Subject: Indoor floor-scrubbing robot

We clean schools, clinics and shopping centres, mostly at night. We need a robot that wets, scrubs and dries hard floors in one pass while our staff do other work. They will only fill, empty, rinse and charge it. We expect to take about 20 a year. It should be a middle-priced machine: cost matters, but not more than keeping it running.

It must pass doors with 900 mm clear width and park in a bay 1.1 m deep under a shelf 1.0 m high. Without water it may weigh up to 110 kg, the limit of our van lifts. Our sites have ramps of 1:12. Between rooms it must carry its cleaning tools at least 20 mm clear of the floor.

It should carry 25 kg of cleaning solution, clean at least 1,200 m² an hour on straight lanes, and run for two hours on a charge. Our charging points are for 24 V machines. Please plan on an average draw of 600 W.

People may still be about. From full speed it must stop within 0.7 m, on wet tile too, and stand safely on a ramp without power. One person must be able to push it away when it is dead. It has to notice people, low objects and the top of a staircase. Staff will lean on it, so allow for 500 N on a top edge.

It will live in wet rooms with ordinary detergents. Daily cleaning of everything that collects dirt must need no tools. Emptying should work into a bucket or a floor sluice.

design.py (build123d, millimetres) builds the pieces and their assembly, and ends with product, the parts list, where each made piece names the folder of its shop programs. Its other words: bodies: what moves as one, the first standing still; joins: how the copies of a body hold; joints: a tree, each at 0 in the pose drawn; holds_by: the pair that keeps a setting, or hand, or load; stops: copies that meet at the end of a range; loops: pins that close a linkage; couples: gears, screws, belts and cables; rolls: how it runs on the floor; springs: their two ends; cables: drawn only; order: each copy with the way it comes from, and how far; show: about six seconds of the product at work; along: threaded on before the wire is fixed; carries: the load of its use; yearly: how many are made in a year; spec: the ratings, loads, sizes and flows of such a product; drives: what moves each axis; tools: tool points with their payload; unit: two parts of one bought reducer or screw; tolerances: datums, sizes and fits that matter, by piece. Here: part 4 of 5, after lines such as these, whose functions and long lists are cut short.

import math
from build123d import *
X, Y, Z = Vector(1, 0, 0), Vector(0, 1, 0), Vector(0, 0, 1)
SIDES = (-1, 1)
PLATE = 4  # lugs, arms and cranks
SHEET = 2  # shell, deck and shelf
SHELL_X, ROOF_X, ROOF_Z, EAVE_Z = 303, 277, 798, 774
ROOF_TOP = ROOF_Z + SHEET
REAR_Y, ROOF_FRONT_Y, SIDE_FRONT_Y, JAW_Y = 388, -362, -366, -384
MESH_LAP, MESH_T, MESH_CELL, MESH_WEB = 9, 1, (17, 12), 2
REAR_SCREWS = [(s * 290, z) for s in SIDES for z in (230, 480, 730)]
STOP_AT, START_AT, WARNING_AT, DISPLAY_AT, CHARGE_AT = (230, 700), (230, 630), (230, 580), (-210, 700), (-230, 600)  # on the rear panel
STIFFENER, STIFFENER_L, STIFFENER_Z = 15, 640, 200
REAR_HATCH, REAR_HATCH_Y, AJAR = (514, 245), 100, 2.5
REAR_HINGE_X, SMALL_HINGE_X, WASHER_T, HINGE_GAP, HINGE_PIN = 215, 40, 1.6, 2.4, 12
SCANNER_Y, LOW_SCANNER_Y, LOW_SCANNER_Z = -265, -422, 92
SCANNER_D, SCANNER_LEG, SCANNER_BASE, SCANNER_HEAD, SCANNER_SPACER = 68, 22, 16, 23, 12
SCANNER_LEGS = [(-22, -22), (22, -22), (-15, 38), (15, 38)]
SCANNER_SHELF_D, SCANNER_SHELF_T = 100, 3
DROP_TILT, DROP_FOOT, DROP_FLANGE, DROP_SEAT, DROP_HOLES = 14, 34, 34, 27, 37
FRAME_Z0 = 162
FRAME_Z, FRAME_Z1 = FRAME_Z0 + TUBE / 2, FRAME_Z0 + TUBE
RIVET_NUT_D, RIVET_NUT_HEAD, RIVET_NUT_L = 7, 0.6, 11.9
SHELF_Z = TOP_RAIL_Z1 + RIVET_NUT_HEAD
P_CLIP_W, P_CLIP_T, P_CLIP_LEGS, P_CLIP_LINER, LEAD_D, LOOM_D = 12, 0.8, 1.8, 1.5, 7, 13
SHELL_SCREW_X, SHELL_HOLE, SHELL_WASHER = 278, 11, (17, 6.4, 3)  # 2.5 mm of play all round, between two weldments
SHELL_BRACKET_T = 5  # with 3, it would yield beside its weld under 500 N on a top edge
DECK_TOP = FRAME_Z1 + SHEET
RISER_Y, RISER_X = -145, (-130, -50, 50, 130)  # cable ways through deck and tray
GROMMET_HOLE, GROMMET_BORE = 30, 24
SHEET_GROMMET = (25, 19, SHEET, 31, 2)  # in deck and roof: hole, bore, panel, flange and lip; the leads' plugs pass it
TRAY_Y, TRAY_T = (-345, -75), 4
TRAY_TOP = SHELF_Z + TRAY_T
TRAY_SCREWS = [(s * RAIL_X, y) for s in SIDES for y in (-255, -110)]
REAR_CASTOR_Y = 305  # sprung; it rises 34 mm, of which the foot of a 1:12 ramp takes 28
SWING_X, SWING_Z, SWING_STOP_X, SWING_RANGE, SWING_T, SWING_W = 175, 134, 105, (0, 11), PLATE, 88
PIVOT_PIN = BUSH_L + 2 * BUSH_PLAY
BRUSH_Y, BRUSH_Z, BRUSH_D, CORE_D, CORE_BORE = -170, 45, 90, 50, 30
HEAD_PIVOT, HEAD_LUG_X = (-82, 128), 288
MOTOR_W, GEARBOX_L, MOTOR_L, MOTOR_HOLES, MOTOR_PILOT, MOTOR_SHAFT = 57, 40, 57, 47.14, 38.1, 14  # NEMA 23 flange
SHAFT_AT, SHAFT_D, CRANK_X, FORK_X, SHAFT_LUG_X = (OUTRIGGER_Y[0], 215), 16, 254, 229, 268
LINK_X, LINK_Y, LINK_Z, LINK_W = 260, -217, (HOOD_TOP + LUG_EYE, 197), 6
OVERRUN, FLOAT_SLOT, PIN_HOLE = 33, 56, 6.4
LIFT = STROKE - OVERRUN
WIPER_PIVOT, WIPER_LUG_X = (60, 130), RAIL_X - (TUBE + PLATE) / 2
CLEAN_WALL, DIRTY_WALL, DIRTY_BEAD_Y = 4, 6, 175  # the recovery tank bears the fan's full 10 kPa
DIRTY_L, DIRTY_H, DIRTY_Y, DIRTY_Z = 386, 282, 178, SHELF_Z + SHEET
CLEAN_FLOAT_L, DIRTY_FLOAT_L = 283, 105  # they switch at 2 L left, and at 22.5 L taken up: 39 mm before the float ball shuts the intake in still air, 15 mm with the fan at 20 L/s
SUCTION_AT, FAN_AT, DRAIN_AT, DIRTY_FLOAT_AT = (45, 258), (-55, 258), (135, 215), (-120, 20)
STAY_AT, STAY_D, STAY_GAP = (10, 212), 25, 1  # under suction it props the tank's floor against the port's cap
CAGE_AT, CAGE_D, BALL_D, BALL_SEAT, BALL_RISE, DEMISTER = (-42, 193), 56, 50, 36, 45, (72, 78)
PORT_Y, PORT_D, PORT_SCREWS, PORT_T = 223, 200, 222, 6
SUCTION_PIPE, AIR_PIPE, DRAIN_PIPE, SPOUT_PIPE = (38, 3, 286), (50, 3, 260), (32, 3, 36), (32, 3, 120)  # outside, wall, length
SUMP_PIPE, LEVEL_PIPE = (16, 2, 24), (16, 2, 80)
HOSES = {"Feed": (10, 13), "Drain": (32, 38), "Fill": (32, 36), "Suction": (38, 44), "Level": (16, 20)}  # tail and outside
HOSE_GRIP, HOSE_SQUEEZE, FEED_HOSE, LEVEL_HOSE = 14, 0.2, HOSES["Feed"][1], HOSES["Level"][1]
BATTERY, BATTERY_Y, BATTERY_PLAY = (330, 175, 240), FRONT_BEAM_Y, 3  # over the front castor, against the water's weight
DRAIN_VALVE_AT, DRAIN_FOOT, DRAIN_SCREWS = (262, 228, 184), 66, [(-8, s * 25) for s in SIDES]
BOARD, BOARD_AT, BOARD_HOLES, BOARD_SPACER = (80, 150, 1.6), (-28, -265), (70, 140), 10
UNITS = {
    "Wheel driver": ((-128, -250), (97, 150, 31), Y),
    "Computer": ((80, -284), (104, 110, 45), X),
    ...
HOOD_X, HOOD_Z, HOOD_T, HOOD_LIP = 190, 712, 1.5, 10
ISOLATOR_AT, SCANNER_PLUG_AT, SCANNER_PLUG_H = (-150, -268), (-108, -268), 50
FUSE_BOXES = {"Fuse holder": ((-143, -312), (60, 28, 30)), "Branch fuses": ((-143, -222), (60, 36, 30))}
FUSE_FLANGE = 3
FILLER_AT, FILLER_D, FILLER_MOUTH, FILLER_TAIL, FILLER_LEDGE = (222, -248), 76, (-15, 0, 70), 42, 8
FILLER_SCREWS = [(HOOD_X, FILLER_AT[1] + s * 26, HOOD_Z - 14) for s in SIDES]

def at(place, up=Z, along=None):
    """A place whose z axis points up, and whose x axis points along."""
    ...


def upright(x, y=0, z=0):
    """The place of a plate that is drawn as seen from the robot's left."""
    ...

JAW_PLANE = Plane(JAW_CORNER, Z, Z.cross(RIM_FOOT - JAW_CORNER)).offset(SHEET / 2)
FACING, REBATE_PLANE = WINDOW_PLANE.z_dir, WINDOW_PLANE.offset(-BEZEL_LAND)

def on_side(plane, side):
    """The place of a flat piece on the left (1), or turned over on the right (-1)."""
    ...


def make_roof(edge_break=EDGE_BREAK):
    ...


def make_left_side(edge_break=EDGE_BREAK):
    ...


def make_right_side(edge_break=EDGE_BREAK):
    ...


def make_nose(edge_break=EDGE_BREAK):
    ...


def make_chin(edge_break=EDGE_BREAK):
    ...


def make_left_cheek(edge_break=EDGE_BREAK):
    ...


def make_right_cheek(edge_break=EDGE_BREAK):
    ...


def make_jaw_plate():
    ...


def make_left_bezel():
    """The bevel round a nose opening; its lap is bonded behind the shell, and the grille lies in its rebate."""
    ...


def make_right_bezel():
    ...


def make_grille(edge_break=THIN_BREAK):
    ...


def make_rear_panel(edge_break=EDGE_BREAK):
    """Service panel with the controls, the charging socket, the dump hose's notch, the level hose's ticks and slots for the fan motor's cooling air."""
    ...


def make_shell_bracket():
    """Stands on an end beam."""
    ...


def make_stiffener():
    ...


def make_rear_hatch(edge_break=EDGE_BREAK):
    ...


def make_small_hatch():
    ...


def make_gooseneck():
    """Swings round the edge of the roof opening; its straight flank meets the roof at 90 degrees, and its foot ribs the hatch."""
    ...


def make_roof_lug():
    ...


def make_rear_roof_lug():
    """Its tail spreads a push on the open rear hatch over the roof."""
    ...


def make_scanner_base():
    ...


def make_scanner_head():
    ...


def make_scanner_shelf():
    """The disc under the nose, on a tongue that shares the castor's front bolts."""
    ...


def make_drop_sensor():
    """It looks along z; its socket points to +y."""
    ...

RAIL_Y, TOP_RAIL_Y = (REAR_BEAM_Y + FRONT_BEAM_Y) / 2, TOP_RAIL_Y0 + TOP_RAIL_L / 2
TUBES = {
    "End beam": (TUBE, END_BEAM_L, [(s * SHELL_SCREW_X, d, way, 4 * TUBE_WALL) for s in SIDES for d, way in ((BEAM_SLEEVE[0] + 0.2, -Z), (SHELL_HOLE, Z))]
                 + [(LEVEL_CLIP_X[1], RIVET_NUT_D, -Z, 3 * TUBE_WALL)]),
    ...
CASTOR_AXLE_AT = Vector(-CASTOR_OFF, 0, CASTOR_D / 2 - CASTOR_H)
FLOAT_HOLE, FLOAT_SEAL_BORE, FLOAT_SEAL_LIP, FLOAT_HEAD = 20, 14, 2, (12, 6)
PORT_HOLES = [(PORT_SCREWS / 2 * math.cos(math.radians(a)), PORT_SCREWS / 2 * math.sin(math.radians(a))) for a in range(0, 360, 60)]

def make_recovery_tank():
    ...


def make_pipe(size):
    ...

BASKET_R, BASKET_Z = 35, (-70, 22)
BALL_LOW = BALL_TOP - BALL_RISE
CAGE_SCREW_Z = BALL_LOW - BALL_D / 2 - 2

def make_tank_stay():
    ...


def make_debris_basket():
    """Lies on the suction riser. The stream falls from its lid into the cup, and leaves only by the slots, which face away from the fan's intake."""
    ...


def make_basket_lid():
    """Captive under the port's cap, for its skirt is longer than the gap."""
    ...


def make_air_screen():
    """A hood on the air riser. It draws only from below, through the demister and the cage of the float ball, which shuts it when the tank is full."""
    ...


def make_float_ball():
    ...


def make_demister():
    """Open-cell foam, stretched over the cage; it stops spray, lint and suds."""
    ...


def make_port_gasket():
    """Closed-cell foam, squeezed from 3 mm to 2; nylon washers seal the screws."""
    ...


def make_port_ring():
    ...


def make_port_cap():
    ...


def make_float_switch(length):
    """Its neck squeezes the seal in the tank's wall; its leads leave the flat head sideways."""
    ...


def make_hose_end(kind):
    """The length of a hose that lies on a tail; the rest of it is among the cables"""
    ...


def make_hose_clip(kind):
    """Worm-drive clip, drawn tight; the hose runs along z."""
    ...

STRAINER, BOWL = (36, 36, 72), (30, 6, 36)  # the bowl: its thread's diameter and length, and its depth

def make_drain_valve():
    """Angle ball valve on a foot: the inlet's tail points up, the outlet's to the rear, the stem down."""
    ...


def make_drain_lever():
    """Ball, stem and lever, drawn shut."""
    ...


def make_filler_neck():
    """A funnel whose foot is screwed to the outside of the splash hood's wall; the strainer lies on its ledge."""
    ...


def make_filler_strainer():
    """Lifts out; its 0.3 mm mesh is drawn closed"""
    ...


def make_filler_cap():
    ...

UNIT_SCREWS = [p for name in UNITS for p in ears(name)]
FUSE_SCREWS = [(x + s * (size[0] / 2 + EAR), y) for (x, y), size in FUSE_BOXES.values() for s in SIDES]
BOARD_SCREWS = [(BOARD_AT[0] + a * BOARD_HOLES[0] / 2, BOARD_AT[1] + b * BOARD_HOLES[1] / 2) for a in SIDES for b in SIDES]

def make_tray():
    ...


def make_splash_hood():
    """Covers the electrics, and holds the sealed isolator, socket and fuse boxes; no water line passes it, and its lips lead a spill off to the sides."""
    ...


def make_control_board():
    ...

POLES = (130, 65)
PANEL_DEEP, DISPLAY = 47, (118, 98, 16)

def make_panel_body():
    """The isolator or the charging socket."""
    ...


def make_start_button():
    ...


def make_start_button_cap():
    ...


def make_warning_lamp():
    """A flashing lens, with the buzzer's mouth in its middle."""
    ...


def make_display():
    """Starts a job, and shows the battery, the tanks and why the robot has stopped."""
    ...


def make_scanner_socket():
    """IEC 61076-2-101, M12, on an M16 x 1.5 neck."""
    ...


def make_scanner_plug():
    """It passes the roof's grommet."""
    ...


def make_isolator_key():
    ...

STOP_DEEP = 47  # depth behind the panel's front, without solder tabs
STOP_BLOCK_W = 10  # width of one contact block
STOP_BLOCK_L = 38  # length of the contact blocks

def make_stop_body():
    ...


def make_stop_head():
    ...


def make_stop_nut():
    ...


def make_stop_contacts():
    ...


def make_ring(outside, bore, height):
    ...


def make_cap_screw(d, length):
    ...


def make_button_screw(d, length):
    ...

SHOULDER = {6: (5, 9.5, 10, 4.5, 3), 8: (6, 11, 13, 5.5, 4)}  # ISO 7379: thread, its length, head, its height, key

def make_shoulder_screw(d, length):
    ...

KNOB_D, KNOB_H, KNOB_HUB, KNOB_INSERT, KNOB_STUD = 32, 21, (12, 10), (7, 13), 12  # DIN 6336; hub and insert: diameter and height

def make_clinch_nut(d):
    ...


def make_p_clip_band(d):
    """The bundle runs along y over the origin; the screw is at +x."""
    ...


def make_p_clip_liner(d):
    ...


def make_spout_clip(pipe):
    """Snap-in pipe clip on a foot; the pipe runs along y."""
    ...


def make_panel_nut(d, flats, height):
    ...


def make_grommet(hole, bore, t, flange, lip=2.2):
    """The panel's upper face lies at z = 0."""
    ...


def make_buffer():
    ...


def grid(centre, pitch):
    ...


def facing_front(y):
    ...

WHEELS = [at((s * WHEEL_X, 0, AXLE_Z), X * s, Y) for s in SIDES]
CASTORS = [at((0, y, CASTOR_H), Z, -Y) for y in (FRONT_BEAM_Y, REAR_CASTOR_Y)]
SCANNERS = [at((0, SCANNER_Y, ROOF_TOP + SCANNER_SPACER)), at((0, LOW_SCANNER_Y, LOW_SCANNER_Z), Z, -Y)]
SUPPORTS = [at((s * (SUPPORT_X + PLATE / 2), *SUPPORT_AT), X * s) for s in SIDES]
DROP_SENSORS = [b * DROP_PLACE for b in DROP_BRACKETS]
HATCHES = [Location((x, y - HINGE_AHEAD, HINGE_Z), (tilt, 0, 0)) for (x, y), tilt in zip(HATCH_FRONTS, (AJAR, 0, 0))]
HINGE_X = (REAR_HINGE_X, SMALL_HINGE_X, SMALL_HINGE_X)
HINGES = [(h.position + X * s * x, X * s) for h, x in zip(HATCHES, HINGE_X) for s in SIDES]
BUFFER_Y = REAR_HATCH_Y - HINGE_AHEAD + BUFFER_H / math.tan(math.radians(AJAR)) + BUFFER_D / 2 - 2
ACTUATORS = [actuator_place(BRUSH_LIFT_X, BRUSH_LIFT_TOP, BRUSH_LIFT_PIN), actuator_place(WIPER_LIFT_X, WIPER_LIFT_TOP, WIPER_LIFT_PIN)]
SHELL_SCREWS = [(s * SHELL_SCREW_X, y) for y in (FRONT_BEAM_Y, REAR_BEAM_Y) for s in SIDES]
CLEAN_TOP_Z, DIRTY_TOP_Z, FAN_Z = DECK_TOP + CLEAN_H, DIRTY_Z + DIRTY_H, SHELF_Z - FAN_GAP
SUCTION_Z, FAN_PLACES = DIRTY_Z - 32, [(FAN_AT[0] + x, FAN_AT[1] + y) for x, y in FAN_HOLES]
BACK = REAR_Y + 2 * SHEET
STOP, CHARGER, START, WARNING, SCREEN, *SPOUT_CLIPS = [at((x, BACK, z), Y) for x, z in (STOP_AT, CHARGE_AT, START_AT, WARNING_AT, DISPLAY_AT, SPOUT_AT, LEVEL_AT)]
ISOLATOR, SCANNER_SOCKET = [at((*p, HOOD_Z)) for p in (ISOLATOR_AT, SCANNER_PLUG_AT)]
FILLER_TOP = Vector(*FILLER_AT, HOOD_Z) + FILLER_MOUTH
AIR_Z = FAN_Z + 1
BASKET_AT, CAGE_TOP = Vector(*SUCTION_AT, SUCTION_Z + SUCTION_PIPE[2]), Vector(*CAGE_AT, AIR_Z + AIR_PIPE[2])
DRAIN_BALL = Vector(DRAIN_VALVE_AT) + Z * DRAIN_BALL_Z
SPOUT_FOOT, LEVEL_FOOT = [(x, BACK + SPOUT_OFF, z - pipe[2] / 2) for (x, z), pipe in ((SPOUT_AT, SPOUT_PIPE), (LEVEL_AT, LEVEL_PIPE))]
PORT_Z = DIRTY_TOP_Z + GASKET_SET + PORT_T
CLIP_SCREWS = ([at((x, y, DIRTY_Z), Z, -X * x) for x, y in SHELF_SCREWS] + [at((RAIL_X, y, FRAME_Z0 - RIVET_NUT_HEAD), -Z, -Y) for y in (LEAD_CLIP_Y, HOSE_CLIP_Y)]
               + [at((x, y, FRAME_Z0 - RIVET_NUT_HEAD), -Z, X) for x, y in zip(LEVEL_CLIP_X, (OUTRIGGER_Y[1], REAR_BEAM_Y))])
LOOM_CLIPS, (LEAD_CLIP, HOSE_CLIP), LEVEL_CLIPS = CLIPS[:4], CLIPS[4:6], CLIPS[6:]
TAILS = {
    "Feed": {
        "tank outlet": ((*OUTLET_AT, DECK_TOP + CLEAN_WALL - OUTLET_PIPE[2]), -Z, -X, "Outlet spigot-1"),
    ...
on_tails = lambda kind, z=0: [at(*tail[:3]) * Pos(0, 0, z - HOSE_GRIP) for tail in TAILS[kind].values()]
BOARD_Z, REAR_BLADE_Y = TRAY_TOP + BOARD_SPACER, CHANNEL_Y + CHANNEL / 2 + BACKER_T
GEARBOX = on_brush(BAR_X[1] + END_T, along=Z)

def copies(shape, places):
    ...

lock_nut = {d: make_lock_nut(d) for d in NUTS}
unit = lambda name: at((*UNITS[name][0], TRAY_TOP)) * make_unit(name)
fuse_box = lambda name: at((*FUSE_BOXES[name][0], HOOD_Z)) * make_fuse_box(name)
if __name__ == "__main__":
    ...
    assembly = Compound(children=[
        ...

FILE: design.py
        at((0, DIRTY_Y, DIRTY_Z)) * make_recovery_tank(),  # Recovery tank-1
        at((*SUCTION_AT, SUCTION_Z)) * make_pipe(SUCTION_PIPE),  # Suction riser-1
        at((*FAN_AT, AIR_Z)) * make_pipe(AIR_PIPE),  # Air riser-1
        at((*STAY_AT, DIRTY_Z)) * make_tank_stay(),  # Tank stay-1
        at((*DRAIN_AT, DIRTY_Z + DIRTY_WALL), -Z) * make_pipe(DRAIN_PIPE),  # Drain spigot-1
        at((*DIRTY_FLOAT_AT, DIRTY_TOP_Z)) * make_grommet(FLOAT_HOLE, FLOAT_SEAL_BORE, DIRTY_WALL, FLOAT_HOLE + 3, FLOAT_SEAL_LIP),  # Float seal-1
        at((*DIRTY_FLOAT_AT, DIRTY_TOP_Z + FLOAT_SEAL_LIP)) * make_float_switch(DIRTY_FLOAT_L),  # Float switch-1
        at(BASKET_AT) * make_debris_basket(),  # Debris basket-1
        at(BASKET_AT + Z * BASKET_Z[1]) * make_basket_lid(),  # Basket lid-1
        at((*FAN_AT, CAGE_TOP.Z)) * make_air_screen(),  # Air screen-1
        at(CAGE_TOP, -Z) * make_demister(),  # Demister-1
        at(CAGE_TOP + Z * BALL_LOW) * make_float_ball(),  # Float ball-1
        at(CAGE_TOP + (-CAGE_D / 2, 0, CAGE_SCREW_Z), -X) * make_cap_screw(4, 65),  # Cage screw-1
        at(CAGE_TOP + (CAGE_D / 2, 0, CAGE_SCREW_Z), X) * lock_nut[4],  # Cage nut-1
        at((0, PORT_Y, DIRTY_TOP_Z)) * make_port_gasket(),  # Port gasket-1
        at((0, PORT_Y, PORT_Z - PORT_T)) * make_port_ring(),  # Port ring-1
        at((0, PORT_Y, PORT_Z)) * make_port_cap(),  # Port cap-1
        *copies(make_ring(9, 4.3, 0.8), [at((x, PORT_Y + y, PORT_Z)) for x, y in PORT_HOLES]),  # Port washer
        *copies(make_button_screw(4, 25), [at((x, PORT_Y + y, PORT_Z + 0.8)) for x, y in PORT_HOLES]),  # Port screw
        *copies(lock_nut[4], [at((x, PORT_Y + y, DIRTY_TOP_Z - DIRTY_WALL), -Z) for x, y in PORT_HOLES]),  # Port nut
        at(DRAIN_VALVE_AT) * make_drain_valve(),  # Drain valve-1
        at(DRAIN_VALVE_AT) * make_drain_lever(),  # Drain valve lever-1
        *copies(make_cap_screw(5, 12), [at(Vector(DRAIN_VALVE_AT) + (*p, -PLATE), -Z) for p in DRAIN_SCREWS]),  # Valve screw
        at(SPOUT_FOOT) * make_pipe(SPOUT_PIPE),  # Drain spout-1
        at(LEVEL_FOOT) * make_pipe(LEVEL_PIPE),  # Level spout-1
        SPOUT_CLIPS[0] * make_spout_clip(SPOUT_PIPE),  # Spout clip-1
        SPOUT_CLIPS[1] * make_spout_clip(LEVEL_PIPE),  # Level spout clip-1
        *copies(make_button_screw(4, 12), [c * Pos(0, 0, 3) for c in SPOUT_CLIPS]),  # Spout clip screw
        *copies(lock_nut[4], [c * at((0, 0, -SHEET), -Z) for c in SPOUT_CLIPS]),  # Spout clip nut
        *copies(make_hose_end("Feed"), on_tails("Feed")),  # Feed hose end
        *copies(make_hose_clip("Feed"), on_tails("Feed", 2)),  # Feed hose clip
        *copies(make_hose_end("Drain"), on_tails("Drain")),  # Drain hose end
        *copies(make_hose_clip("Drain"), on_tails("Drain", 2)),  # Drain hose clip
        *copies(make_hose_end("Fill"), on_tails("Fill")),  # Fill hose end
        *copies(make_hose_clip("Fill"), on_tails("Fill", 2)),  # Fill hose clip
        *copies(make_hose_end("Suction"), on_tails("Suction")),  # Suction hose end
        *copies(make_hose_clip("Suction"), on_tails("Suction", 2)),  # Suction hose clip
        *copies(make_hose_end("Level"), on_tails("Level")),  # Level hose end
        *copies(make_hose_clip("Level"), on_tails("Level", 2)),  # Level hose clip
        # Electrics
        at((0, 0, SHELF_Z)) * make_tray(),  # Electronics tray-1
        unit("Wheel driver"),  # Wheel driver-1
        unit("Computer"),  # Computer-1
        unit("Brush driver"),  # Brush driver-1
        unit("Converter"),  # Converter-1
        unit("Contactor"),  # Contactor-1
        unit("Fan relay"),  # Fan relay-1
        unit("Bus bar"),  # Bus bar-1
        unit("Brake relay"),  # Brake relay-1
        *copies(make_button_screw(4, 6), [at((*p, TRAY_TOP + 2)) for p in UNIT_SCREWS]),  # Unit screw, thread lock
        at((*BOARD_AT, BOARD_Z)) * make_control_board(),  # Control board-1
        *copies(make_ring(6, 3.2, BOARD_SPACER), [at((*p, TRAY_TOP)) for p in BOARD_SCREWS]),  # Board spacer
        *copies(make_cap_screw(3, 16), [at((*p, BOARD_Z + BOARD[2])) for p in BOARD_SCREWS]),  # Board screw
        *copies(make_grommet(*SHEET_GROMMET), [at((x, RISER_Y, DECK_TOP)) for x in RISER_X]),  # Deck grommet
        *copies(make_grommet(GROMMET_HOLE, GROMMET_BORE, TRAY_T, GROMMET_HOLE + 3), [at((x, RISER_Y, TRAY_TOP)) for x in RISER_X]),  # Tray grommet
        at((0, 0, TRAY_TOP)) * make_splash_hood(),  # Splash hood-1
        *copies(make_p_clip_band(LOOM_D), LOOM_CLIPS),  # Loom P-clip band
        *copies(make_p_clip_liner(LOOM_D), LOOM_CLIPS),  # Loom P-clip liner
        LEAD_CLIP * make_p_clip_band(LEAD_D),  # Lead P-clip band-1
        LEAD_CLIP * make_p_clip_liner(LEAD_D),  # Lead P-clip liner-1
        HOSE_CLIP * make_p_clip_band(FEED_HOSE),  # Hose P-clip band-1
        HOSE_CLIP * make_p_clip_liner(FEED_HOSE),  # Hose P-clip liner-1
        *copies(make_p_clip_band(LEVEL_HOSE), LEVEL_CLIPS),  # Level P-clip band
        *copies(make_p_clip_liner(LEVEL_HOSE), LEVEL_CLIPS),  # Level P-clip liner
        *copies(make_button_screw(5, 20), [at((*p, TRAY_TOP + HOOD_T)) for p in TRAY_SCREWS]),  # Tray screw
        *copies(make_button_screw(5, 16), [c * Pos(0, 0, P_CLIP_LEGS) for c in CLIP_SCREWS]),  # Shelf screw
        at((*FILLER_AT, HOOD_Z)) * make_filler_neck(),  # Filler neck-1
        at(FILLER_TOP - Z * FILLER_LEDGE) * make_filler_strainer(),  # Filler strainer-1
        at(FILLER_TOP) * make_filler_cap(),  # Filler cap-1
        *copies(make_button_screw(5, 10), [at(X * PLATE + p, X) for p in FILLER_SCREWS]),  # Filler screw
        *copies(make_clinch_nut(5), [at(-X * HOOD_T + p, -X) for p in FILLER_SCREWS]),  # Filler nut
        fuse_box("Fuse holder"),  # Fuse holder-1
        fuse_box("Branch fuses"),  # Branch fuses-1
        *copies(make_button_screw(4, 12), [at((*p, HOOD_Z + FUSE_FLANGE)) for p in FUSE_SCREWS]),  # Fuse box screw
        *copies(lock_nut[4], [at((*p, HOOD_Z - HOOD_T), -Z) for p in FUSE_SCREWS]),  # Fuse box nut
        STOP * make_stop_body(),  # Emergency stop button body-1
        STOP * make_stop_head(),  # Emergency stop button head-1
        STOP * make_stop_nut(),  # Emergency stop button nut-1
        STOP * make_stop_contacts(),  # Emergency stop button contacts-1
        CHARGER * make_panel_body(),  # Charging socket-1
        ISOLATOR * make_panel_body(),  # Isolator switch-1
        ISOLATOR * make_isolator_key(),  # Isolator switch key-1
        START * make_start_button(),  # Start button-1
        START * make_start_button_cap(),  # Start button cap-1
        WARNING * make_warning_lamp(),  # Warning lamp-1
        SCREEN * make_display(),  # Display-1
        *copies(make_panel_nut(22, 27, 6), [p * at((0, 0, -SHEET), -Z) for p in (CHARGER, START, WARNING, SCREEN)] + [ISOLATOR * at((0, 0, -HOOD_T), -Z)]),  # Panel nut
        SCANNER_SOCKET * make_scanner_socket(),  # Scanner socket-1
        SCANNER_SOCKET * at((0, 0, -HOOD_T), -Z) * make_panel_nut(16, 19, 3),  # Scanner socket nut-1
        SCANNER_SOCKET * make_scanner_plug(),  # Scanner plug-1
        # Shell
        Location() * make_roof(),  # Roof-1
        Location() * make_right_side(),  # Right side panel-1
        Location() * make_left_side(),  # Left side panel-1
        Location() * make_nose(),  # Nose-1
        Location() * make_chin(),  # Chin-1
        Location() * make_right_cheek(),  # Right cheek-1
        Location() * make_left_cheek(),  # Left cheek-1
        *copies(make_jaw_plate(), [on_side(JAW_PLANE, s) for s in SIDES]),  # Lower cheek plate
        Location() * make_right_bezel(),  # Right bezel-1
        Location() * make_left_bezel(),  # Left bezel-1
        *copies(make_grille(), [on_side(REBATE_PLANE.offset(-MESH_T / 2), s) for s in SIDES]),  # Grille
        *copies(make_stiffener(), [at((s * SHELL_X, RAIL_Y, STIFFENER_Z), Y * s, -X * s) for s in SIDES]),  # Stiffener
        *copies(make_shell_bracket(), [at((x, y, FRAME_Z1), Z, X * x) for x, y in SHELL_SCREWS]),  # Shell bracket
        *copies(make_clinch_nut(6), [at((*p, FRAME_Z1 + SHELL_BRACKET_T)) for p in SHELL_SCREWS]),  # Bracket clinch nut
        *copies(make_ring(*SHELL_WASHER), [at((*p, FRAME_Z0), -Z) for p in SHELL_SCREWS]),  # Shell washer
        *copies(make_button_screw(6, 40), [at((*p, FRAME_Z0 - SHELL_WASHER[2]), -Z) for p in SHELL_SCREWS]),  # Shell screw
        facing_front(BACK) * make_rear_panel(),  # Rear panel-1
        *copies(make_clinch_nut(5), [at((x, REAR_Y, z), -Y) for x, z in REAR_SCREWS]),  # Panel clinch nut
        *copies(make_button_screw(5, 8), [at((x, BACK, z), Y) for x, z in REAR_SCREWS]),  # Rear panel screw
        # Hatches
        HATCHES[0] * make_rear_hatch(),  # Rear hatch-1
        *copies(make_small_hatch(), HATCHES[1:]),  # Small hatch
        *copies(make_gooseneck(), [h * upright(s * x) for h, x in zip(HATCHES, HINGE_X) for s in SIDES]),  # Gooseneck
        *copies(make_rear_roof_lug(), [upright(*(p + way * (PLATE + HINGE_GAP))) for p, way in HINGES[:2]]),  # Rear roof lug
        *copies(make_roof_lug(), [upright(*(p + way * (PLATE + HINGE_GAP))) for p, way in HINGES[2:]]),  # Roof lug
        *copies(make_ring(12, 6.4, WASHER_T), [at(p + way * (PLATE / 2 + HINGE_GAP - WASHER_T), way) for p, way in HINGES]),  # Hinge washer
        *copies(make_shoulder_screw(6, HINGE_PIN), [at(p + way * (1.5 * PLATE + HINGE_GAP), way) for p, way in HINGES]),  # Hinge screw
        *copies(lock_nut[5], [at(p + way * (1.5 * PLATE + HINGE_GAP - HINGE_PIN), -way) for p, way in HINGES]),  # Hinge nut
        *copies(make_buffer(), [at((s * REAR_HATCH[0] / 2, BUFFER_Y, ROOF_TOP), -Z) for s in SIDES]),  # Hatch buffer
        # Scanners
        *copies(make_scanner_base(), SCANNERS),  # Laser scanner base
        *copies(make_scanner_head(), [s * Pos(0, 0, SCANNER_LEG + SCANNER_BASE) for s in SCANNERS]),  # Laser scanner head
        *copies(make_ring(6, 3.2, SCANNER_SPACER), [SCANNERS[0] * at((*p, 0), -Z) for p in SCANNER_LEGS]),  # Scanner spacer
        *copies(make_cap_screw(3, 20), [SCANNERS[0] * at((*p, -SCANNER_SPACER - SHEET), -Z) for p in SCANNER_LEGS]),  # Roof scanner screw
        at((0, SCANNER_Y, ROOF_TOP)) * make_grommet(*SHEET_GROMMET),  # Roof grommet-1
        at((0, LOW_SCANNER_Y, LOW_SCANNER_Z)) * make_scanner_shelf(),  # Scanner shelf-1
        *copies(make_cap_screw(3, 10), [SCANNERS[1] * at((*p, -SCANNER_SHELF_T), -Z) for p in SCANNER_LEGS]),  # Low scanner screw
        *copies(make_drop_sensor(), DROP_SENSORS),  # Drop sensor
        *copies(make_button_screw(3, 5), [d * Pos(s * DROP_HOLES / 2, 0, 1.5) for d in DROP_SENSORS for s in SIDES]),  # Drop sensor screw
    ])


# ---------------------------------------------------------------- Product
def named(piece, *numbers):
    """Copies of a piece: the numbers given, or 1 to n."""
    return [f"{piece}-{n}" for n in (numbers if len(numbers) > 1 else range(1, numbers[0] + 1))]


def made(material, finish, *names):
    return {n: {"folder": n.lower().replace(" ", "_").replace("-", "_"), "material": material, "finish": finish} for n in names}


def standard(name, *names):
    return {n: {"bought": name} for n in names}


def stainless(name, *names):
    return {n: {"bought": name, "material": STAINLESS, "finish": "stainless steel"} for n in names}


def bought(name, parts):
    """The parts of one bought unit, each as (material, finish, grams) and its threads."""
    return {n: {"bought": name, "material": m, "finish": f, "grams": g, **({"threads": t[0]} if t else {})} for n, (m, f, g, *t) in parts.items()}


def thread(male, d, pitch, z0, z1, x=0, y=0):
    return {"male": male, "d": d, "pitch": pitch, "from": [x, y, z0], "to": [x, y, z1]}


def shoulder(piece, d, length):
    size, tail = SHOULDER[d][:2]
    grams = round(0.0075 * d * d * (length + 20), 1)
    return bought(f"shoulder screw {d} x {length}, M{size}, ISO 7379", {piece: ("steel", "zinc steel", grams, [thread(True, size, {5: 0.8, 6: 1}[size], -length, -length - tail)])})


def joined(how, one, *others):
    return [[one, other, how] for other in others]


def paired(how, first, second):
    return [[a, b, how] for a, b in zip(first, second)]


def hinge(name, on, moves, place, axis, **more):
    return {"name": name, "type": "hinge", "on": on, "moves": moves, "at": list(place), "axis": list(axis), **more}


def put(what, way=None, travel=60, **more):
    step = {"put": [what] if isinstance(what, str) else what, **more}
    return {**step, "from": list(way), "travel": travel} if way else step


def from_sides(piece, first=1, way=X, travel=30, each=1):
    """The copies on the right, then those on the left."""
    return [put([f"{piece}-{first + k * each + n}" for n in range(each)], way * s, travel) for k, s in enumerate(SIDES)]


def group(name, *steps):
    return {"group": name, "steps": list(steps)}


def cable(d, finish, *way):
    """A lead or hose through points (x, y, z), each with its heading if that is fixed; a name changes the body that carries the next ones."""
    body, points = "frame", []
    for item in way:
        if isinstance(item, str):
            body = item
        else:
            points.append((body, Vector(*item[:3]), item[3] if len(item) > 3 else None))
    through = []
    for k, (body, p, heading) in enumerate(points):
        heading = heading or (p - points[k - 1][1]).normalized() + (points[k + 1][1] - p).normalized()
        through.append([body, list(p), list(heading.normalized())])
    return {"d": d, "finish": finish, "through": through}


def hose(kind, finish, start, *way, end, on=("frame", "frame")):
    """A hose between two tails, which the bodies in on carry."""
    (a, out, *_), (b, back, *_) = TAILS[kind][start], TAILS[kind][end]
    return cable(HOSES[kind][1], finish, on[0], (*a, out), "frame", *way, on[1], (*b, -back))


def hose_on(kind, *tails):
    """Pushes a hose on each of these tails, and clips it."""
    names = list(TAILS[kind])
    return [put(f"{kind} hose {piece}-{names.index(tail) + 1}", TAILS[kind][tail][1], HOSE_GRIP + 1) for tail in tails for piece in ("end", "clip")]


def in_clip(place, d, heading, dx=0, dz=0):
    """A point in the eye of a P-clip."""
    return *(place * Pos(-dx, 0, d / 2 + P_CLIP_LINER + P_CLIP_T + dz)).position, heading


def along_shelf(side, k, loop=True):
    """Forward through both P-clips of one side, at place k of the bundle (5 is its middle), and in under the splash hood. A loop lets the rear panel be set aside."""
    (front, rear), (dx, dz, _) = LOOM_CLIPS[:2] if side < 0 else LOOM_CLIPS[2:], X.rotate(Axis.Z, 72 * k) * 4.2 * (k < 5)
    before = [(side * (265 + dx), 315 + dz, 560, -Z), (side * (250 + dx), 365 + dz, 525)] if loop else [(side * 240, 345, 260), (side * 236, 345, 470)]
    return [*before, in_clip(rear, LOOM_D, -Y, dx, dz), in_clip(front, LOOM_D, -Y, dx, dz), (side * (200 + dx), -40, 540 + dz), (side * (172 + dx), -80, 555 + dz)]


def behind(place, dx=0):
    """A terminal of a unit in the rear panel."""
    return place[0] + dx, BACK - PANEL_DEEP, place[1], -Y


def float_leads(place, top, way):
    return *(Vector(*place, top + FLOAT_SEAL_LIP + FLOAT_HEAD[1] / 2) + way * FLOAT_HEAD[0]), way


def from_pole(side):
    """Up from a pole of the battery, and back under the tray."""
    x, y, z = side * POLES[0], BATTERY_Y + POLES[1], DECK_TOP + BATTERY[2] + 12
    return [(x, y, z, Z), (x, y + 30, z + 28, Y), (x, RISER_Y - 28, z + 28, Y)]


def two_leads(name, *way):
    """A switch's leads, side by side, each to its own pin of a plug on the control board."""
    (x, y), pitch = BOARD_PLUGS[name], PLUG_PITCH[PLUG_KINDS[name][0]]
    return [cable(1.2, finish, *[(p[0] + s * pitch, *p[1:]) for p in way], socket("Control board", (x, y - pin * pitch)))
            for pin, (s, finish) in enumerate(((1, "red rubber"), (-1, "black rubber")))]


def socket(name, k, way=-Z):
    """Socket k (-1, 0, 1) of a unit on the tray, or a place (x, y) on the control board."""
    if name == "Control board":
        return BOARD_AT[0] + k[0], BOARD_AT[1] + k[1], BOARD_Z + BOARD[2] + 1, way
    (x, y), size, _ = UNITS[name]
    return x + k * size[0] / 3.3, y + size[1] / 2 - 10, TRAY_TOP + size[2] + 8, way


def fuse(name, x, y, way=Z):
    """A terminal under a fuse box, from its middle."""
    middle, size = FUSE_BOXES[name]
    return middle[0] + x, middle[1] + y, HOOD_Z - size[2], way


def jumper(d, finish, a, b, high):
    """An arch between two sockets under the splash hood."""
    a, b = socket(*a, Z), socket(*b)
    return cable(d, finish, a, ((a[0] + b[0]) / 2, (a[1] + b[1]) / 2, high, Vector(b[0] - a[0], b[1] - a[1])), b)


def rising(x, end, high, dy=0, low=FRAME_Z1 - 10):
    """From below up through the grommets at x, and over to a socket."""
    y, end = RISER_Y + dy, socket(*end)
    return [(x, y, low, Z), (x, y, TRAY_TOP + 25, Z), ((x + end[0]) / 2, (y + end[1]) / 2, high, Vector(end[0] - x, end[1] - y)), end]


STEEL, STRONG_STEEL, STAINLESS = "mild steel S235", "structural steel S355", "stainless steel 304"
ALUMINIUM, BILLET, EXTRUSION = "aluminium 5052-H32", "aluminium 6061-T6", "aluminium 6063-T6"
NYLON, ACETAL, HDPE, GUM, FOAM = "PA12", "acetal (POM)", "HDPE", "rubber NR", "foam"
BLACK, YELLOW = "#1b1c1e paint", "#e9b308 paint"
HOSE_KINDS = {"Feed": "hose", "Drain": "corrugated drain hose", "Fill": "corrugated hose", "Suction": "stretch hose with wire helix", "Level": "clear PVC hose with wire helix"}
PANEL_THREAD = [thread(True, 22, 1.5, 0, -14)]
ISOLATOR_BACK = HOOD_Z - PANEL_DEEP
isolator = lambda x, y, way=Z: (ISOLATOR_AT[0] + x, ISOLATOR_AT[1] + y, ISOLATOR_BACK, way)
branch = lambda use, way=-Z: fuse("Branch fuses", 12 * (["charger", "converter", "brakes", "brush", "fan"].index(use) - 2), 10, way)
stop_terminal = lambda block, end: (STOP_AT[0] + block * STOP_BLOCK_W / 2, BACK - STOP_DEEP + 8, STOP_AT[1] + end * STOP_BLOCK_L / 2, Z * end)
DROP_PLUGS = {"front right drop": (-33, 47), "front left drop": (-25, 47), "rear right drop": (-33, 33), "rear left drop": (-25, 33)}
BOARD_PLUGS = {"supply": (-32, 61), "brush lift": (33, 61), "squeegee lift": (33, 38), "pump": (33, 14), "valve": (33, 2), "warning": (33, -10), "coil": (33, -22), "brake": (33, -34),
               "pilot": (33, -44), "stop": (33, -57), **DROP_PLUGS, "clean float": (-33, 20), "dirty float": (-33, 10), "start": (-33, 0), "battery": (-33, -8.5), "fan": (-33, -21),
               "wheel driver": (-33, -36), "brush driver": (-33, -51), "usb": (-8, -71)}  # pin 1 of each
# Each pin-out has a plug of its own, so that no lead fits where it does harm: JST series and poles
PLUG_KINDS = {name: kind for kind, names in {
    ("VH", 2): ["supply"], ("XH", 5): ["brush lift", "squeegee lift"], ("XH", 2): ["pump", "valve", "warning"], ("XH", 3): DROP_PLUGS,
    ("XA", 2): ["coil", "brake"], ("XA", 3): ["stop", "pilot"],
    ("PH", 2): ["clean float", "dirty float", "start"], ("PH", 3): ["fan", "wheel driver", "brush driver"], ("PH", 4): ["battery"]}.items() for name in names}
PLUG_PITCH = {"VH": 3.96, "XH": 2.5, "XA": 2.5, "PH": 2}
plug = lambda name: ("Control board", BOARD_PLUGS[name])
drop_socket = lambda sensor: (*(sensor * Pos(0, 12.5, 2.5)).position, sensor.y_axis.direction)
HUB_PARTS = lambda k: [f"Hub motor rotor-{k}", f"Hub motor magnets-{k}", f"Wheel face-{k}", f"Tyre-{k}", *named("Hub motor bearing", 2 * k - 1, 2 * k)]
GEAR_MOTOR = ["Brush gearbox-1", "Brush motor stator-1", "Brush motor bell-1", "Brush motor rotor-1", "Brush output shaft-1"]
ACTUATOR = lambda k: [f"Actuator housing-{k}", f"Actuator motor-{k}", f"Actuator rod-{k}"]
CASTOR = lambda k: [f"Castor plate-{k}", f"Castor fork-{k}", f"Castor wheel-{k}"]
SCANNER = lambda k: [f"Laser scanner base-{k}", f"Laser scanner head-{k}"]
P_CLIP = lambda use, k: [f"{use} P-clip band-{k}", f"{use} P-clip liner-{k}"]
KNOB = lambda k: [f"Star knob-{k}", f"Star knob stud-{k}"]
SQUEEGEE_ARMS = ["Squeegee arm-1", "Short squeegee arm-1"]
LIDS = {"rear hatch": "Rear hatch-1", "right hatch": "Small hatch-1", "left hatch": "Small hatch-2"}

product = {
    "name": "Indoor floor-scrubbing robot",
    "yearly": 20,
    "pieces": {
        **made(STEEL, BLACK, *TUBES, "Rail sleeve", "Beam sleeve", "Clevis", "Deck", "Deck stop", "Battery stop", "Short lug", "Long lug", "Shaft lug", "Castor bracket", "Castor hanger", "Hanger bar", "Valve bracket", "Exhaust stub", "Drop sensor bracket", "Castor arm", "Tank shelf", "Scanner shelf",
               "Lift shaft", "Crank", "Brush bar", "Brush hood", "Brush arm", "Idler plate", "Motor plate"),
        **made(STRONG_STEEL, BLACK, "Squeegee carrier", "Squeegee yoke", "Support bracket", "Squeegee arm", "Short squeegee arm", "Squeegee lug"),
        **made(STRONG_STEEL, "zinc steel", "Axle cap"),
        **made(STEEL, "zinc steel", "Hold-down bar"),
        **made(STAINLESS, "stainless steel", "Blade strap", "Blade backer", "Hopper", "Hopper end", "Castor spring"),
        **made(STAINLESS, BLACK, "Drip tube"),
        **made(BILLET, "black anodised", "Axle block", "Bearing cover", "Drive hub", "Idler hub"),
        **made(ALUMINIUM, BLACK, "Roof", "Right side panel", "Left side panel", "Nose", "Chin", "Rear panel", "Rear hatch", "Small hatch", "Gooseneck", "Roof lug", "Rear roof lug", "Shell bracket", "Grille"),
        **made(ALUMINIUM, YELLOW, "Right cheek", "Left cheek", "Lower cheek plate"),
        **made(ALUMINIUM, "aluminium", "Electronics tray", "Splash hood"),
        **made(EXTRUSION, BLACK, "Stiffener"),
        **made(NYLON, YELLOW, "Right bezel", "Left bezel"),
        **made(NYLON, "dark grey plastic", "Suction nozzle", "Debris basket", "Basket lid", "Air screen", "Filler neck"),
        **made(ACETAL, "black plastic", "Pivot bush", "Spring seat", "Blade spacer"),
        **made(HDPE, "#2a4a80 plastic", "Clean tank", "Outlet spigot", "Sump spigot", "Inlet spigot", "Overflow pipe"),
        **made(HDPE, "grey plastic", "Recovery tank", "Suction riser", "Air riser", "Tank stay", "Drain spigot", "Drain spout", "Level spout"),
        **made(GUM, "black rubber", "Front blade", "Rear blade", "Fan washer"),
        **made(FOAM, "dark grey foam", "Fan seal", "Port gasket"),
        **made("FR4", "green", "Control board"),
        **bought("brushless hub motor 6.5 inch, 24 V 250 W, 6 N m, with Hall encoder, solid tyre and spring-applied brake 8 N m, 24 V 12 W", {
            "Hub motor stator": ("steel and copper", "steel", 940), "Hub motor brake": ("steel and copper", BLACK, 800), "Hub motor rotor": ("aluminium", BLACK, 620), "Hub motor magnets": ("neodymium", "nickel", 190),
            "Hub motor bearing": ("steel", "steel", 32), "Wheel face": ("aluminium", "aluminium", 60), "Tyre": ("rubber", "black rubber", 330)}),

        **bought("swivel castor, top plate 77 x 67, 75 x 25 rubber, 60 kg", {"Castor plate": ("zinc steel", "zinc steel", 153), "Castor fork": ("zinc steel", "zinc steel", 194), "Castor wheel": ("rubber", "#4a4b4c plastic", 92)}),
        **bought("brushless motor NEMA 23, 24 V 100 W, 3000 rpm, with Hall encoder and planetary gearbox 5:1", {
            "Brush gearbox": ("aluminium", "aluminium", 380, [thread(False, 5, 0.8, 0, 10, *p) for p in grid((0, 0), (MOTOR_HOLES, MOTOR_HOLES))]),
            "Brush motor stator": ("steel and copper", BLACK, 400), "Brush motor bell": ("aluminium", "aluminium", 80), "Brush motor rotor": ("steel", "steel", 190), "Brush output shaft": ("steel", "steel", 260)}),
        **bought("electric linear actuator 12 V, 1500 N, 6 mm/s, stroke 75, with potentiometer", {
            "Actuator housing": ("aluminium and zinc", "aluminium", 420), "Actuator motor": ("steel", BLACK, 273), "Actuator rod": ("stainless steel", "chrome", 245)}),
        **bought("laser time-of-flight distance sensor 0.1 to 2 m, 100 Hz, 5 V 70 mA", {"Drop sensor": ("ABS", "black plastic", 5)}),
        **bought("360 degree laser scanner 5 V 2 W, 7 Hz, with motor and encoder", {
            "Laser scanner base": ("ABS", "black plastic", 125, [thread(False, 3, 0.5, 0, 10, *p) for p in SCANNER_LEGS]), "Laser scanner head": ("ABS", "#2846b4 plastic", 55)}),
        **bought("two-stage bypass vacuum motor 24 V 300 W, 145 mm, 10 kPa, with suppressor", {"Suction fan housing": ("steel and PBT", "zinc steel", 1350), "Suction fan rotor": ("steel and aluminium", "aluminium", 550)}),
        **bought("roller brush 90 x 650, nylon bristles on a PP core", {"Roller brush": ("PP", "#1d2c52 plastic", 1100)}),
        **bought("turnbuckle M5, eye and eye, with lock nuts", {"Turnbuckle": ("stainless steel", "stainless steel", 32)}),
        **bought("diaphragm pump 12 V 10 W, 1 L/min", {"Solution pump": ("PP and steel", "black plastic", 450)}),
        **bought("solenoid water valve 12 V 5 W, closed at rest", {"Solenoid valve": ("POM", "white plastic", 110)}),
        **bought("in-line strainer with a screw-off bowl, mesh 0.3, 10 mm hose tails", {
            "Solution strainer": ("PP", "black plastic", 45, [thread(False, BOWL[0], 1.5, -STRAINER[2], BOWL[1] + 2 - STRAINER[2])]), "Strainer bowl": ("PA12", "clear", 15, [thread(True, BOWL[0], 1.5, BOWL[1], 0)])}),
        **bought("wheel 40 x 18, polyurethane, on a stainless sleeve for M6", {"Support wheel": ("polyurethane", "#4a4b4c plastic", 24), "Support wheel sleeve": (STAINLESS, "stainless steel", 8)}),
        **bought("star knob 32, M6x12 stainless stud, DIN 6336", {"Star knob": ("PA6-GF30", "black plastic", 9), "Star knob stud": (STAINLESS, "stainless steel", 6, [thread(True, 6, 1, 0, -KNOB_STUD)])}),
        **bought("EPDM push-on hose cuff 38", {"Suction cuff": ("rubber", "black rubber", 30)}),
        **bought("EPDM edge trim with a steel core and a 23 mm lip, for 1 mm sheet", {"Hopper lip": ("rubber", "black rubber", 50)}),
        **bought("angle ball valve DN25 on a foot, with 32 mm hose tails", {
            "Drain valve": ("PP", "black plastic", 140, [thread(False, 5, 0.8, 0, 10, *p) for p in DRAIN_SCREWS]), "Drain valve lever": ("PP", "red plastic", 30)}),
        **bought("snap-in pipe clip 32", {"Spout clip": ("PP", "black plastic", 7)}),
        **bought("snap-in pipe clip 16", {"Level spout clip": ("PP", "black plastic", 5)}),
        **bought("hollow float ball 50, PP", {"Float ball": ("PP", "white plastic", 25)}),
        **bought("open-cell foam filter sleeve 72 x 55 x 78, 20 ppi", {"Demister": ("foam", "dark grey foam", 4)}),
        **bought("funnel strainer 71, stainless mesh 0.3", {"Filler strainer": (STAINLESS, "stainless steel", 20)}),
        **bought("flange of an 8 inch inspection port", {"Port ring": ("PP", "black plastic", 90, [thread(False, PORT_D - 6, 3, PORT_T, 0)])}),
        **bought("screw cap for an 8 inch inspection port, with O-ring", {"Port cap": ("PP", "black plastic", 200, [thread(True, PORT_D - 6, 3, 0, -PORT_T)])}),
        **bought(f"push-in float switch, reed contact, {DIRTY_FLOAT_L} long", {"Float switch": ("PP", "white plastic", 15)}),
        **bought(f"push-in float switch, reed contact, {CLEAN_FLOAT_L} long", {"Long float switch": ("PP", "white plastic", 25)}),
        **bought("EPDM tank seal for a 20 mm hole, 20 x 14, 6 mm wall", {"Float seal": ("rubber", "black rubber", 3)}),
        **bought("EPDM tank seal for a 20 mm hole, 20 x 14, 4 mm wall", {"Long float seal": ("rubber", "black rubber", 2)}),
        **bought(f"vented rubber push-on cap {FILLER_D}", {"Filler cap": ("rubber", "blue rubber", 28)}),
        **bought("EPDM stopper for an 8 mm bore", {"Drip tube plug": ("rubber", "black rubber", 1)}),
        **{name: piece for use, (bore, outside) in HOSES.items() for name, piece in bought(f"{HOSE_KINDS[use]} {bore} x {outside}", {f"{use} hose end": ("rubber", "grey rubber", round(bore / 6))}).items()},
        **bought("rubber terminal boot 20", {"Terminal boot": ("rubber", "black rubber", 5)}),
        **{name: piece for size, use, grams in (("8-16", "Feed", 8), ("32-50", "Drain", 16), ("25-40", "Fill", 14), ("32-50", "Suction", 16), ("12-22", "Level", 10))
           for name, piece in bought(f"worm-drive hose clip {size} x 9, DIN 3017", {f"{use} hose clip": (STAINLESS, "stainless steel", grams)}).items()},
        **{name: piece for d, use, legs, grams in ((LEAD_D, "Lead", "", 4.7), (LOOM_D, "Loom", "", 6.1), (FEED_HOSE, "Hose", "", 6.1), (LEVEL_HOSE, "Level", " with long legs", 8))
           for name, piece in bought(f"P-clip {d} mm{legs}, band 12 wide, rubber-lined steel, M5", {
               f"{use} P-clip band": ("zinc steel", "zinc steel", grams), f"{use} P-clip liner": ("rubber", "black rubber", 1)}).items()},
        **bought("blind rivet nut M5, reduced head, sheet 0.5-3, steel", {"Rivet nut": ("zinc steel", "zinc steel", 1.6, [thread(False, 5, 0.8, -6.4, -RIVET_NUT_L)])}),
        **bought("LiFePO4 battery 24 V 65 Ah, IP67, with protection board and thermistor", {"Battery": ("ABS case", "#1f3358 plastic", 16000)}),
        **bought("two-channel hub motor driver 24 V, 15 A, 30 A peak", {"Wheel driver": ("aluminium", BLACK, 430)}),
        **bought("fanless computer 12 V 20 W", {"Computer": ("aluminium", "dark grey paint", 600)}),
        **bought("brushless motor driver 24 V 8 A, 15 A peak", {"Brush driver": ("aluminium", BLACK, 180)}),
        **bought("DC converter 24 V to 12 V 10 A, potted", {"Converter": ("aluminium", "aluminium", 170)}),
        **bought("sealed panel fuse holder with 60 A fuse", {"Fuse holder": ("PA6", "black plastic", 90)}),
        **bought("sealed panel fuse block with two bus bars: blade fuses 30 and 10 A on one, 3, 15 and 25 A on the other", {"Branch fuses": ("PA6", "black plastic", 110)}),
        **bought("power relay, 2 make contacts 10 A with varistors, coil 12 V 2 W", {"Brake relay": ("PBT", "black plastic", 110)}),
        **bought("contactor 100 A, coil 12 V 4 W", {"Contactor": ("PA6 and copper", "black plastic", 300)}),
        **bought("DC solid-state relay 40 A with soft start, flyback diode and current output", {"Fan relay": ("PBT", "black plastic", 100)}),
        **bought("bus bar 100 A with cover", {"Bus bar": ("PA6 and brass", "black plastic", 80)}),
        **bought("emergency stop button 22 mm, 40 mm head, twist release, 2 NC", {
            "Emergency stop button body": ("PA6", "yellow plastic", 14, [thread(True, 22, 1.5, -13, -0.5)]), "Emergency stop button head": ("PA6", "red plastic", 14),
            "Emergency stop button nut": ("PA6", "grey plastic", 4, [thread(False, 22, 1.5, -8, -2)]), "Emergency stop button contacts": ("PA6", "grey plastic", 28)}),
        **bought("sealed battery isolator switch 100 A, 22 mm", {"Isolator switch": ("PA6 and copper", "black plastic", 70, PANEL_THREAD), "Isolator switch key": ("PA6", "red plastic", 9)}),
        **bought("keyed charging socket 22 mm, 2 poles, 30 A, shrouded, with a pilot contact that the plug opens", {"Charging socket": ("PA6", "black plastic", 35, PANEL_THREAD)}),
        **bought("push button 22 mm, 1 NO, IP65", {"Start button": ("PA6", "black plastic", 25, PANEL_THREAD), "Start button cap": ("PA6", "green plastic", 2)}),
        **bought("flashing LED lamp with buzzer 22 mm, 12 V 0.5 W, 80 dB", {"Warning lamp": ("PC", "#f08a12 plastic", 22, PANEL_THREAD)}),
        **bought("touch display 3.5 inch for a 22 mm hole, USB, 5 V 2 W, IP65", {"Display": ("PC", "#2b2d30 plastic", 220, PANEL_THREAD)}),
        **bought("M12 panel socket, 4 poles, M16 x 1.5, IP67", {"Scanner socket": ("brass", "nickel", 16, [thread(True, 16, 1.5, 0, -9), thread(False, 12, 1, 13, 5)])}),
        **bought("panel nut M16 x 1.5", {"Scanner socket nut": ("brass", "nickel", 3, [thread(False, 16, 1.5, 0, 3)])}),
        **bought("M12 plug, 4 poles, moulded on a screened lead", {"Scanner plug": ("TPU and brass", "black plastic", 14, [thread(True, 12, 1, 13, 5)])}),
        **bought("panel nut M22 x 1.5", {"Panel nut": ("PA6", "black plastic", 2, [thread(False, 22, 1.5, 0, 6)])}),
        **bought("rubber grommet for a 30 mm hole, 30 x 24, 4 mm panel", {"Tray grommet": ("rubber", "black rubber", 3)}),
        **bought("rubber grommet for a 25 mm hole, 25 x 19, 2 mm panel", {name: ("rubber", "black rubber", 3) for name in ("Deck grommet", "Roof grommet")}),
        **bought("thick washer DIN 7349 M6, 17 x 3, zinc steel", {"Shell washer": ("zinc steel", "zinc steel", 4.6)}),
        **bought("spacer sleeve 6 x 3.2 x 10", {"Board spacer": ("aluminium", "aluminium", 0.5)}),
        **bought("spacer sleeve 6 x 3.2 x 12", {"Scanner spacer": ("aluminium", "black anodised", 0.7)}),
        # Screws in tapped metal go in with thread lock, but for those of the covers; all others have lock nuts
        **shoulder("Castor arm screw", 8, PIVOT_PIN), **shoulder("Pivot screw", 8, PIVOT_PIN), **shoulder("Link screw", 8, PIVOT_PIN), **shoulder("Actuator screw", 6, 30), **shoulder("Hinge screw", 6, HINGE_PIN),
        **stainless("BEARING 6201", "Idler bearing outer ring", "Idler bearing inner ring"),
        **standard("ISO4017 M8x65", "Block bolt"), **standard("ISO4017 M8x20", "Castor bolt"), **standard("ISO4017 M6x16", "End plate bolt"),
        **stainless("ISO4017 M6x35", "Support bolt"), **stainless("ISO7089 M6", "Support washer"), **stainless("ISO7040 M6", "Support nut"),
        **standard("ISO4762 M8x25", "Axle cap screw"), **standard("ISO7380 M6x40", "Shell screw"), **standard("ISO4762 M5x12", "Gearbox screw"), **stainless("ISO4762 M5x12", "Valve screw"),
        **standard("ISO4762 M3x20", "Roof scanner screw"), **standard("ISO4762 M3x16", "Board screw"), **standard("ISO4762 M3x10", "Low scanner screw"),
        **standard("ISO7380 M5x16", "Shelf screw"), **stainless("ISO7380 M5x35", "Blade screw"), **standard("ISO7380 M5x20", "Cover screw", "Tray screw"), **standard("ISO7380 M5x8", "Rear panel screw"),
        **standard("ISO7380 M5x10", "Filler screw"), **standard("ISO7380 M3x5", "Drop sensor screw"), **stainless("ISO4762 M4x65", "Cage screw"),
        **standard("ISO7380 M4x12", "Fuse box screw", "Spout clip screw"), **standard("ISO7380 M4x6", "Unit screw, thread lock"), **stainless("ISO7380 M4x25", "Port screw"), **stainless("ISO10511 M4", "Port nut", "Cage nut"),
        **standard("ISO7040 M8", "Block nut", "Castor nut"), **standard("ISO7040 M6", "Pivot nut", "Link nut", "Tie nut"),
        **standard("ISO7040 M5", "Actuator nut", "Pump nut", "Fan nut", "Hinge nut"), **standard("ISO10511 M4", "Fuse box nut", "Spout clip nut"), **stainless("DIN315 M5", "Wing nut", "Hopper nut"),
        **standard("ROD M6x265", "Short tie rod"), **standard("ROD M6x313", "Long tie rod"), **standard("ROD M6x300", "Upper tie rod"), **standard("ISO2338 6x40", "Drive pin"), **standard("ISO4026 M5x10", "Hub set screw"),
        **standard("STUD M5x12", "Deck stud", "Hopper stud"), **standard("STUD M5x20", "Fan stud"), **standard("CLINCH M6", "Bracket clinch nut"), **standard("CLINCH M5", "Panel clinch nut", "Filler nut"),
        **standard("NYLON M6", "Hinge washer"), **standard("NYLON M4", "Port washer"), **standard("FOOT 20x10", "Hatch buffer"),
    },
    "bodies": {
        "frame": ["Deck-1"],
        "right wheel": HUB_PARTS(1),
        "left wheel": HUB_PARTS(2),
        "front fork": ["Castor fork-1"],
        "front castor wheel": ["Castor wheel-1"],
        "castor arm": ["Castor arm-1", "Castor plate-2", "Spring seat-1", "Castor spring-1", *named("Pivot bush", 7, 8), *named("Castor bolt", 5, 6, 7, 8), *named("Castor nut", 5, 6, 7, 8)],
        "rear fork": ["Castor fork-2"],
        "rear castor wheel": ["Castor wheel-2"],
        "brush head": [*named("Brush bar", 2), "Brush hood-1", *named("Brush arm", 2), *named("Short lug", 3, 4), "Idler plate-1", "Motor plate-1", *named("End plate bolt", 2), *KNOB(3), *KNOB(4), "Bearing cover-1",
                       *named("Cover screw", 4), "Idler bearing outer ring-1", *GEAR_MOTOR[:3], *named("Gearbox screw", 4), "Drip tube-1", "Drip tube plug-1", "Feed hose end-6", "Feed hose clip-6", *named("Pivot bush", 2),
                       *named("Pivot screw", 7, 8), *named("Pivot nut", 5, 6), "Hopper-1", "Hopper lip-1", *named("Hopper end", 2), "Hopper stud-1", "Hopper nut-1"],
        "brush": ["Roller brush-1", "Drive hub-1", "Drive pin-1", "Hub set screw-1", "Idler hub-1", "Idler bearing inner ring-1", "Brush output shaft-1"],
        "brush rotor": ["Brush motor rotor-1"],
        "lift shaft": ["Lift shaft-1", *named("Crank", 3), *named("Pivot screw", 5, 6), "Actuator screw-2", "Actuator nut-2"],
        "right link": ["Turnbuckle-1", "Link screw-1", "Link nut-1"],
        "left link": ["Turnbuckle-2", "Link screw-2", "Link nut-2"],
        "brush actuator": ACTUATOR(1)[:2],
        "brush actuator rod": ["Actuator rod-1"],
        "squeegee": ["Squeegee carrier-1", *SQUEEGEE_ARMS, "Squeegee lug-1", "Front blade-1", "Rear blade-1", *named("Blade backer", 2), *named("Blade spacer", 2), "Suction nozzle-1", "Blade strap-1",
                     *named("Blade screw", 12), *named("Wing nut", 12), *named("Pivot bush", 3, 4), "Actuator screw-4", "Actuator nut-4", "Suction cuff-1", "Squeegee yoke-1", *KNOB(1), *KNOB(2),
                     *[copy for piece in ("bracket", "wheel sleeve", "washer", "bolt", "nut") for copy in named(f"Support {piece}", 2)]],
        "right support wheel": ["Support wheel-1"],
        "left support wheel": ["Support wheel-2"],
        "squeegee actuator": ACTUATOR(2)[:2],
        "squeegee actuator rod": ["Actuator rod-2"],
        "fan rotor": ["Suction fan rotor-1"],
        "float ball": ["Float ball-1"],
        "drain lever": ["Drain valve lever-1"],
        "roof scanner": ["Laser scanner head-1"],
        "low scanner": ["Laser scanner head-2"],
        **{name: [lid, *named("Gooseneck", 2 * k + 1, 2 * k + 2)] for k, (name, lid) in enumerate(LIDS.items())},
    },
    "joins": [
        # Frame, lift shaft, brush head and squeegee: MIG; shell: TIG from inside, seams dressed; tanks: hot gas
        # Bezels and grilles lie in an elastic bed 0.5 mm thick, but are drawn face to face
        *[j for k in (1, 2) for j in joined("weld", f"Rail-{k}", *named("End beam", 2), *named("Cross beam", 2), "Spring beam-1", *named("Outrigger", 2 * k - 1, 2 * k), *named("Post", 3 * k - 2, 3 * k - 1, 3 * k), f"Long lug-{k}",
                                              *named("Rail sleeve", 2 * k - 1, 2 * k))],
        *[j for k in (1, 2) for j in joined("weld", f"Sill-{k}", *named("Outrigger", 2 * k - 1, 2 * k), f"Short lug-{k}")],
        *[j for k in (1, 2) for j in joined("weld", f"Top rail-{k}", *named("Post", 3 * k - 2, 3 * k - 1, 3 * k))],
        *paired("weld", named("Beam sleeve", 4), named("End beam", 1, 1, 2, 2)),
        *joined("weld", "Deck-1", "End beam-1", *named("Cross beam", 2), *named("Deck stop", 4), *named("Battery stop", 4)),
        *paired("weld", named("Stub", 2) * 2, named("Post", 4, 3) + named("Clevis", 2)),
        *paired("weld", [*named("Shaft lug", 2), "Valve bracket-1", "Exhaust stub-1", "Stub-1"], [*named("Outrigger", 1, 3), "Rail-2", "Rail-1", "Top rail-2"]),
        *joined("weld", "End beam-1", "Castor bracket-1", *named("Drop sensor bracket", 2)),
        *joined("weld", "End beam-2", *named("Drop sensor bracket", 3, 4)),
        *joined("weld", "Castor hanger-1", "Spring beam-1", "Rail-2", *named("Hanger bar", 2)),
        *joined("weld", "Hopper-1", *named("Hopper end", 2)),
        *joined("weld", "Lift shaft-1", *named("Crank", 3)),
        *joined("weld", "Brush hood-1", *named("Brush bar", 2), *named("Brush arm", 2), *named("Short lug", 3, 4)),
        *joined("weld", "Squeegee yoke-1", *SQUEEGEE_ARMS, "Squeegee lug-1"),
        *joined("weld", "Squeegee carrier-1", *named("Support bracket", 2)),
        *joined("weld", "Roof-1", "Right side panel-1", "Left side panel-1", "Nose-1", *named("Rear roof lug", 2), *named("Roof lug", 4)),
        *[j for k, side in ((1, "Right"), (2, "Left")) for j in (
            *joined("weld", f"{side} side panel-1", f"{side} cheek-1", f"Lower cheek plate-{k}", f"Stiffener-{k}", *named("Shell bracket", k, k + 2)),
            *joined("weld", f"{side} cheek-1", "Nose-1", "Chin-1"), *joined("weld", f"Lower cheek plate-{k}", "Chin-1"),
            *joined("glue", f"{side} bezel-1", f"{side} cheek-1", f"Lower cheek plate-{k}", f"{side} side panel-1", f"Grille-{k}"))],
        *joined("weld", "Nose-1", "Chin-1"),
        *paired("weld", [lid for lid in LIDS.values() for _ in SIDES], named("Gooseneck", 6)),
        *joined("weld", "Clean tank-1", "Outlet spigot-1", "Sump spigot-1", "Inlet spigot-1", "Overflow pipe-1"),
        *joined("weld", "Recovery tank-1", "Suction riser-1", "Air riser-1", "Tank stay-1", "Drain spigot-1"),
        *paired("press", named("Pivot bush", 8), named("Brush arm", 2) + SQUEEGEE_ARMS + named("Shaft lug", 2) + ["Castor arm-1"] * 2),
        *paired("press", named("Spring seat", 2), ["Castor arm-1", "Spring beam-1"]),
        *paired("press", named("Bracket clinch nut", 4), named("Shell bracket", 4)),
        *paired("press", named("Panel clinch nut", 6), ["Right side panel-1"] * 3 + ["Left side panel-1"] * 3),
        *joined("press", "Deck-1", *named("Deck stud", 6)),
        *joined("press", "Splash hood-1", *named("Filler nut", 2)),
        *paired("press", ["Hopper stud-1", "Demister-1", "Suction cuff-1"], ["Brush hood-1", "Air screen-1", "Suction nozzle-1"]),
        *paired("clamp", ["Spout clip-1", "Level spout clip-1", "Hopper lip-1"], ["Drain spout-1", "Level spout-1", "Hopper-1"]),
        *joined("press", "Tank shelf-1", *named("Fan stud", 3)),
        *paired("crimp", named("Rivet nut", 12), named("Top rail", 1, 1, 2, 2, 1, 1, 2, 2) + ["Rail-2", "Rail-2", "Cross beam-2", "End beam-2"]),
        *paired("press", ["Idler hub-1", "Drive pin-1", "Drip tube plug-1", "Filler cap-1", "Long float switch-1", "Float switch-1", *named("Terminal boot", 2)],
                ["Idler bearing inner ring-1", "Drive hub-1", "Drip tube-1", "Filler neck-1", "Long float seal-1", "Float seal-1", "Battery-1", "Battery-1"]),
        *[j for kind, tails in TAILS.items() for k, tail in enumerate(tails.values(), 1)
          for j in ([f"{kind} hose end-{k}", tail[3], "press"], [f"{kind} hose clip-{k}", f"{kind} hose end-{k}", "clamp"])],
        *paired("rests", ["Debris basket-1", "Basket lid-1", "Air screen-1", "Filler strainer-1"], ["Suction riser-1", "Debris basket-1", "Air riser-1", "Filler neck-1"]),
        *paired("glue", ["Motor plate-1", "Suction fan housing-1"], ["Drip tube-1", "Fan seal-1"]),
        *joined("glue", "Roof-1", *named("Hatch buffer", 2)),
    ],
    "joints": [
        hinge("right wheel", "frame", "right wheel", WHEELS[0].position, X),
        hinge("left wheel", "frame", "left wheel", WHEELS[1].position, X),
        hinge("front swivel", "frame", "front fork", CASTORS[0].position, Z),
        hinge("front castor wheel", "front fork", "front castor wheel", (CASTORS[0] * Pos(CASTOR_AXLE_AT)).position, X),
        hinge("castor arm", "frame", "castor arm", (SWING_X, REAR_CASTOR_Y, SWING_Z), Y, range=SWING_RANGE),
        hinge("rear swivel", "castor arm", "rear fork", CASTORS[1].position, Z),
        hinge("rear castor wheel", "rear fork", "rear castor wheel", (CASTORS[1] * Pos(CASTOR_AXLE_AT)).position, X),
        hinge("brush head", "frame", "brush head", (0, *HEAD_PIVOT), X),
        hinge("brush", "brush head", "brush", (0, BRUSH_Y, BRUSH_Z), X),
        hinge("brush rotor", "brush head", "brush rotor", GEARBOX.position, X),
        hinge("lift shaft", "frame", "lift shaft", (0, *SHAFT_AT), X),
        *[hinge(name, "brush head", name, (s * LINK_X, LINK_Y, LINK_Z[0]), X) for name, s in (("right link", -1), ("left link", 1))],
        hinge("squeegee", "frame", "squeegee", (0, *WIPER_PIVOT), X),
        *[hinge(name, "squeegee", name, p.position, X) for name, p in zip(("right support wheel", "left support wheel"), SUPPORTS)],
        *[j for tool, a in zip(("brush", "squeegee"), ACTUATORS) for j in (
            hinge(f"{tool} actuator", "frame", f"{tool} actuator", a.position, X),
            {"name": f"{tool} lift", "type": "slide", "on": f"{tool} actuator", "moves": f"{tool} actuator rod", "at": list(a.position), "axis": list(-a.z_axis.direction), "range": [-OVERRUN, LIFT]})],
        hinge("fan", "frame", "fan rotor", (*FAN_AT, FAN_Z), Z),
        {"name": "float ball", "type": "slide", "on": "frame", "moves": "float ball", "at": list(CAGE_TOP + Z * BALL_LOW), "axis": list(Z), "range": [0, BALL_RISE], "holds_by": "load"},
        hinge("drain valve", "frame", "drain lever", DRAIN_BALL, -Z, range=[0, 90], holds_by=["Drain valve-1", "Drain valve lever-1"]),
        *[hinge(name, "frame", name, s.position, Z) for name, s in zip(("roof scanner", "low scanner"), SCANNERS)],
        *[hinge(name, "frame", name, h.position, X, range=[0, 90 - tilt], holds_by="hand") for name, h, tilt in zip(LIDS, HATCHES, (AJAR, 0, 0))],
    ],
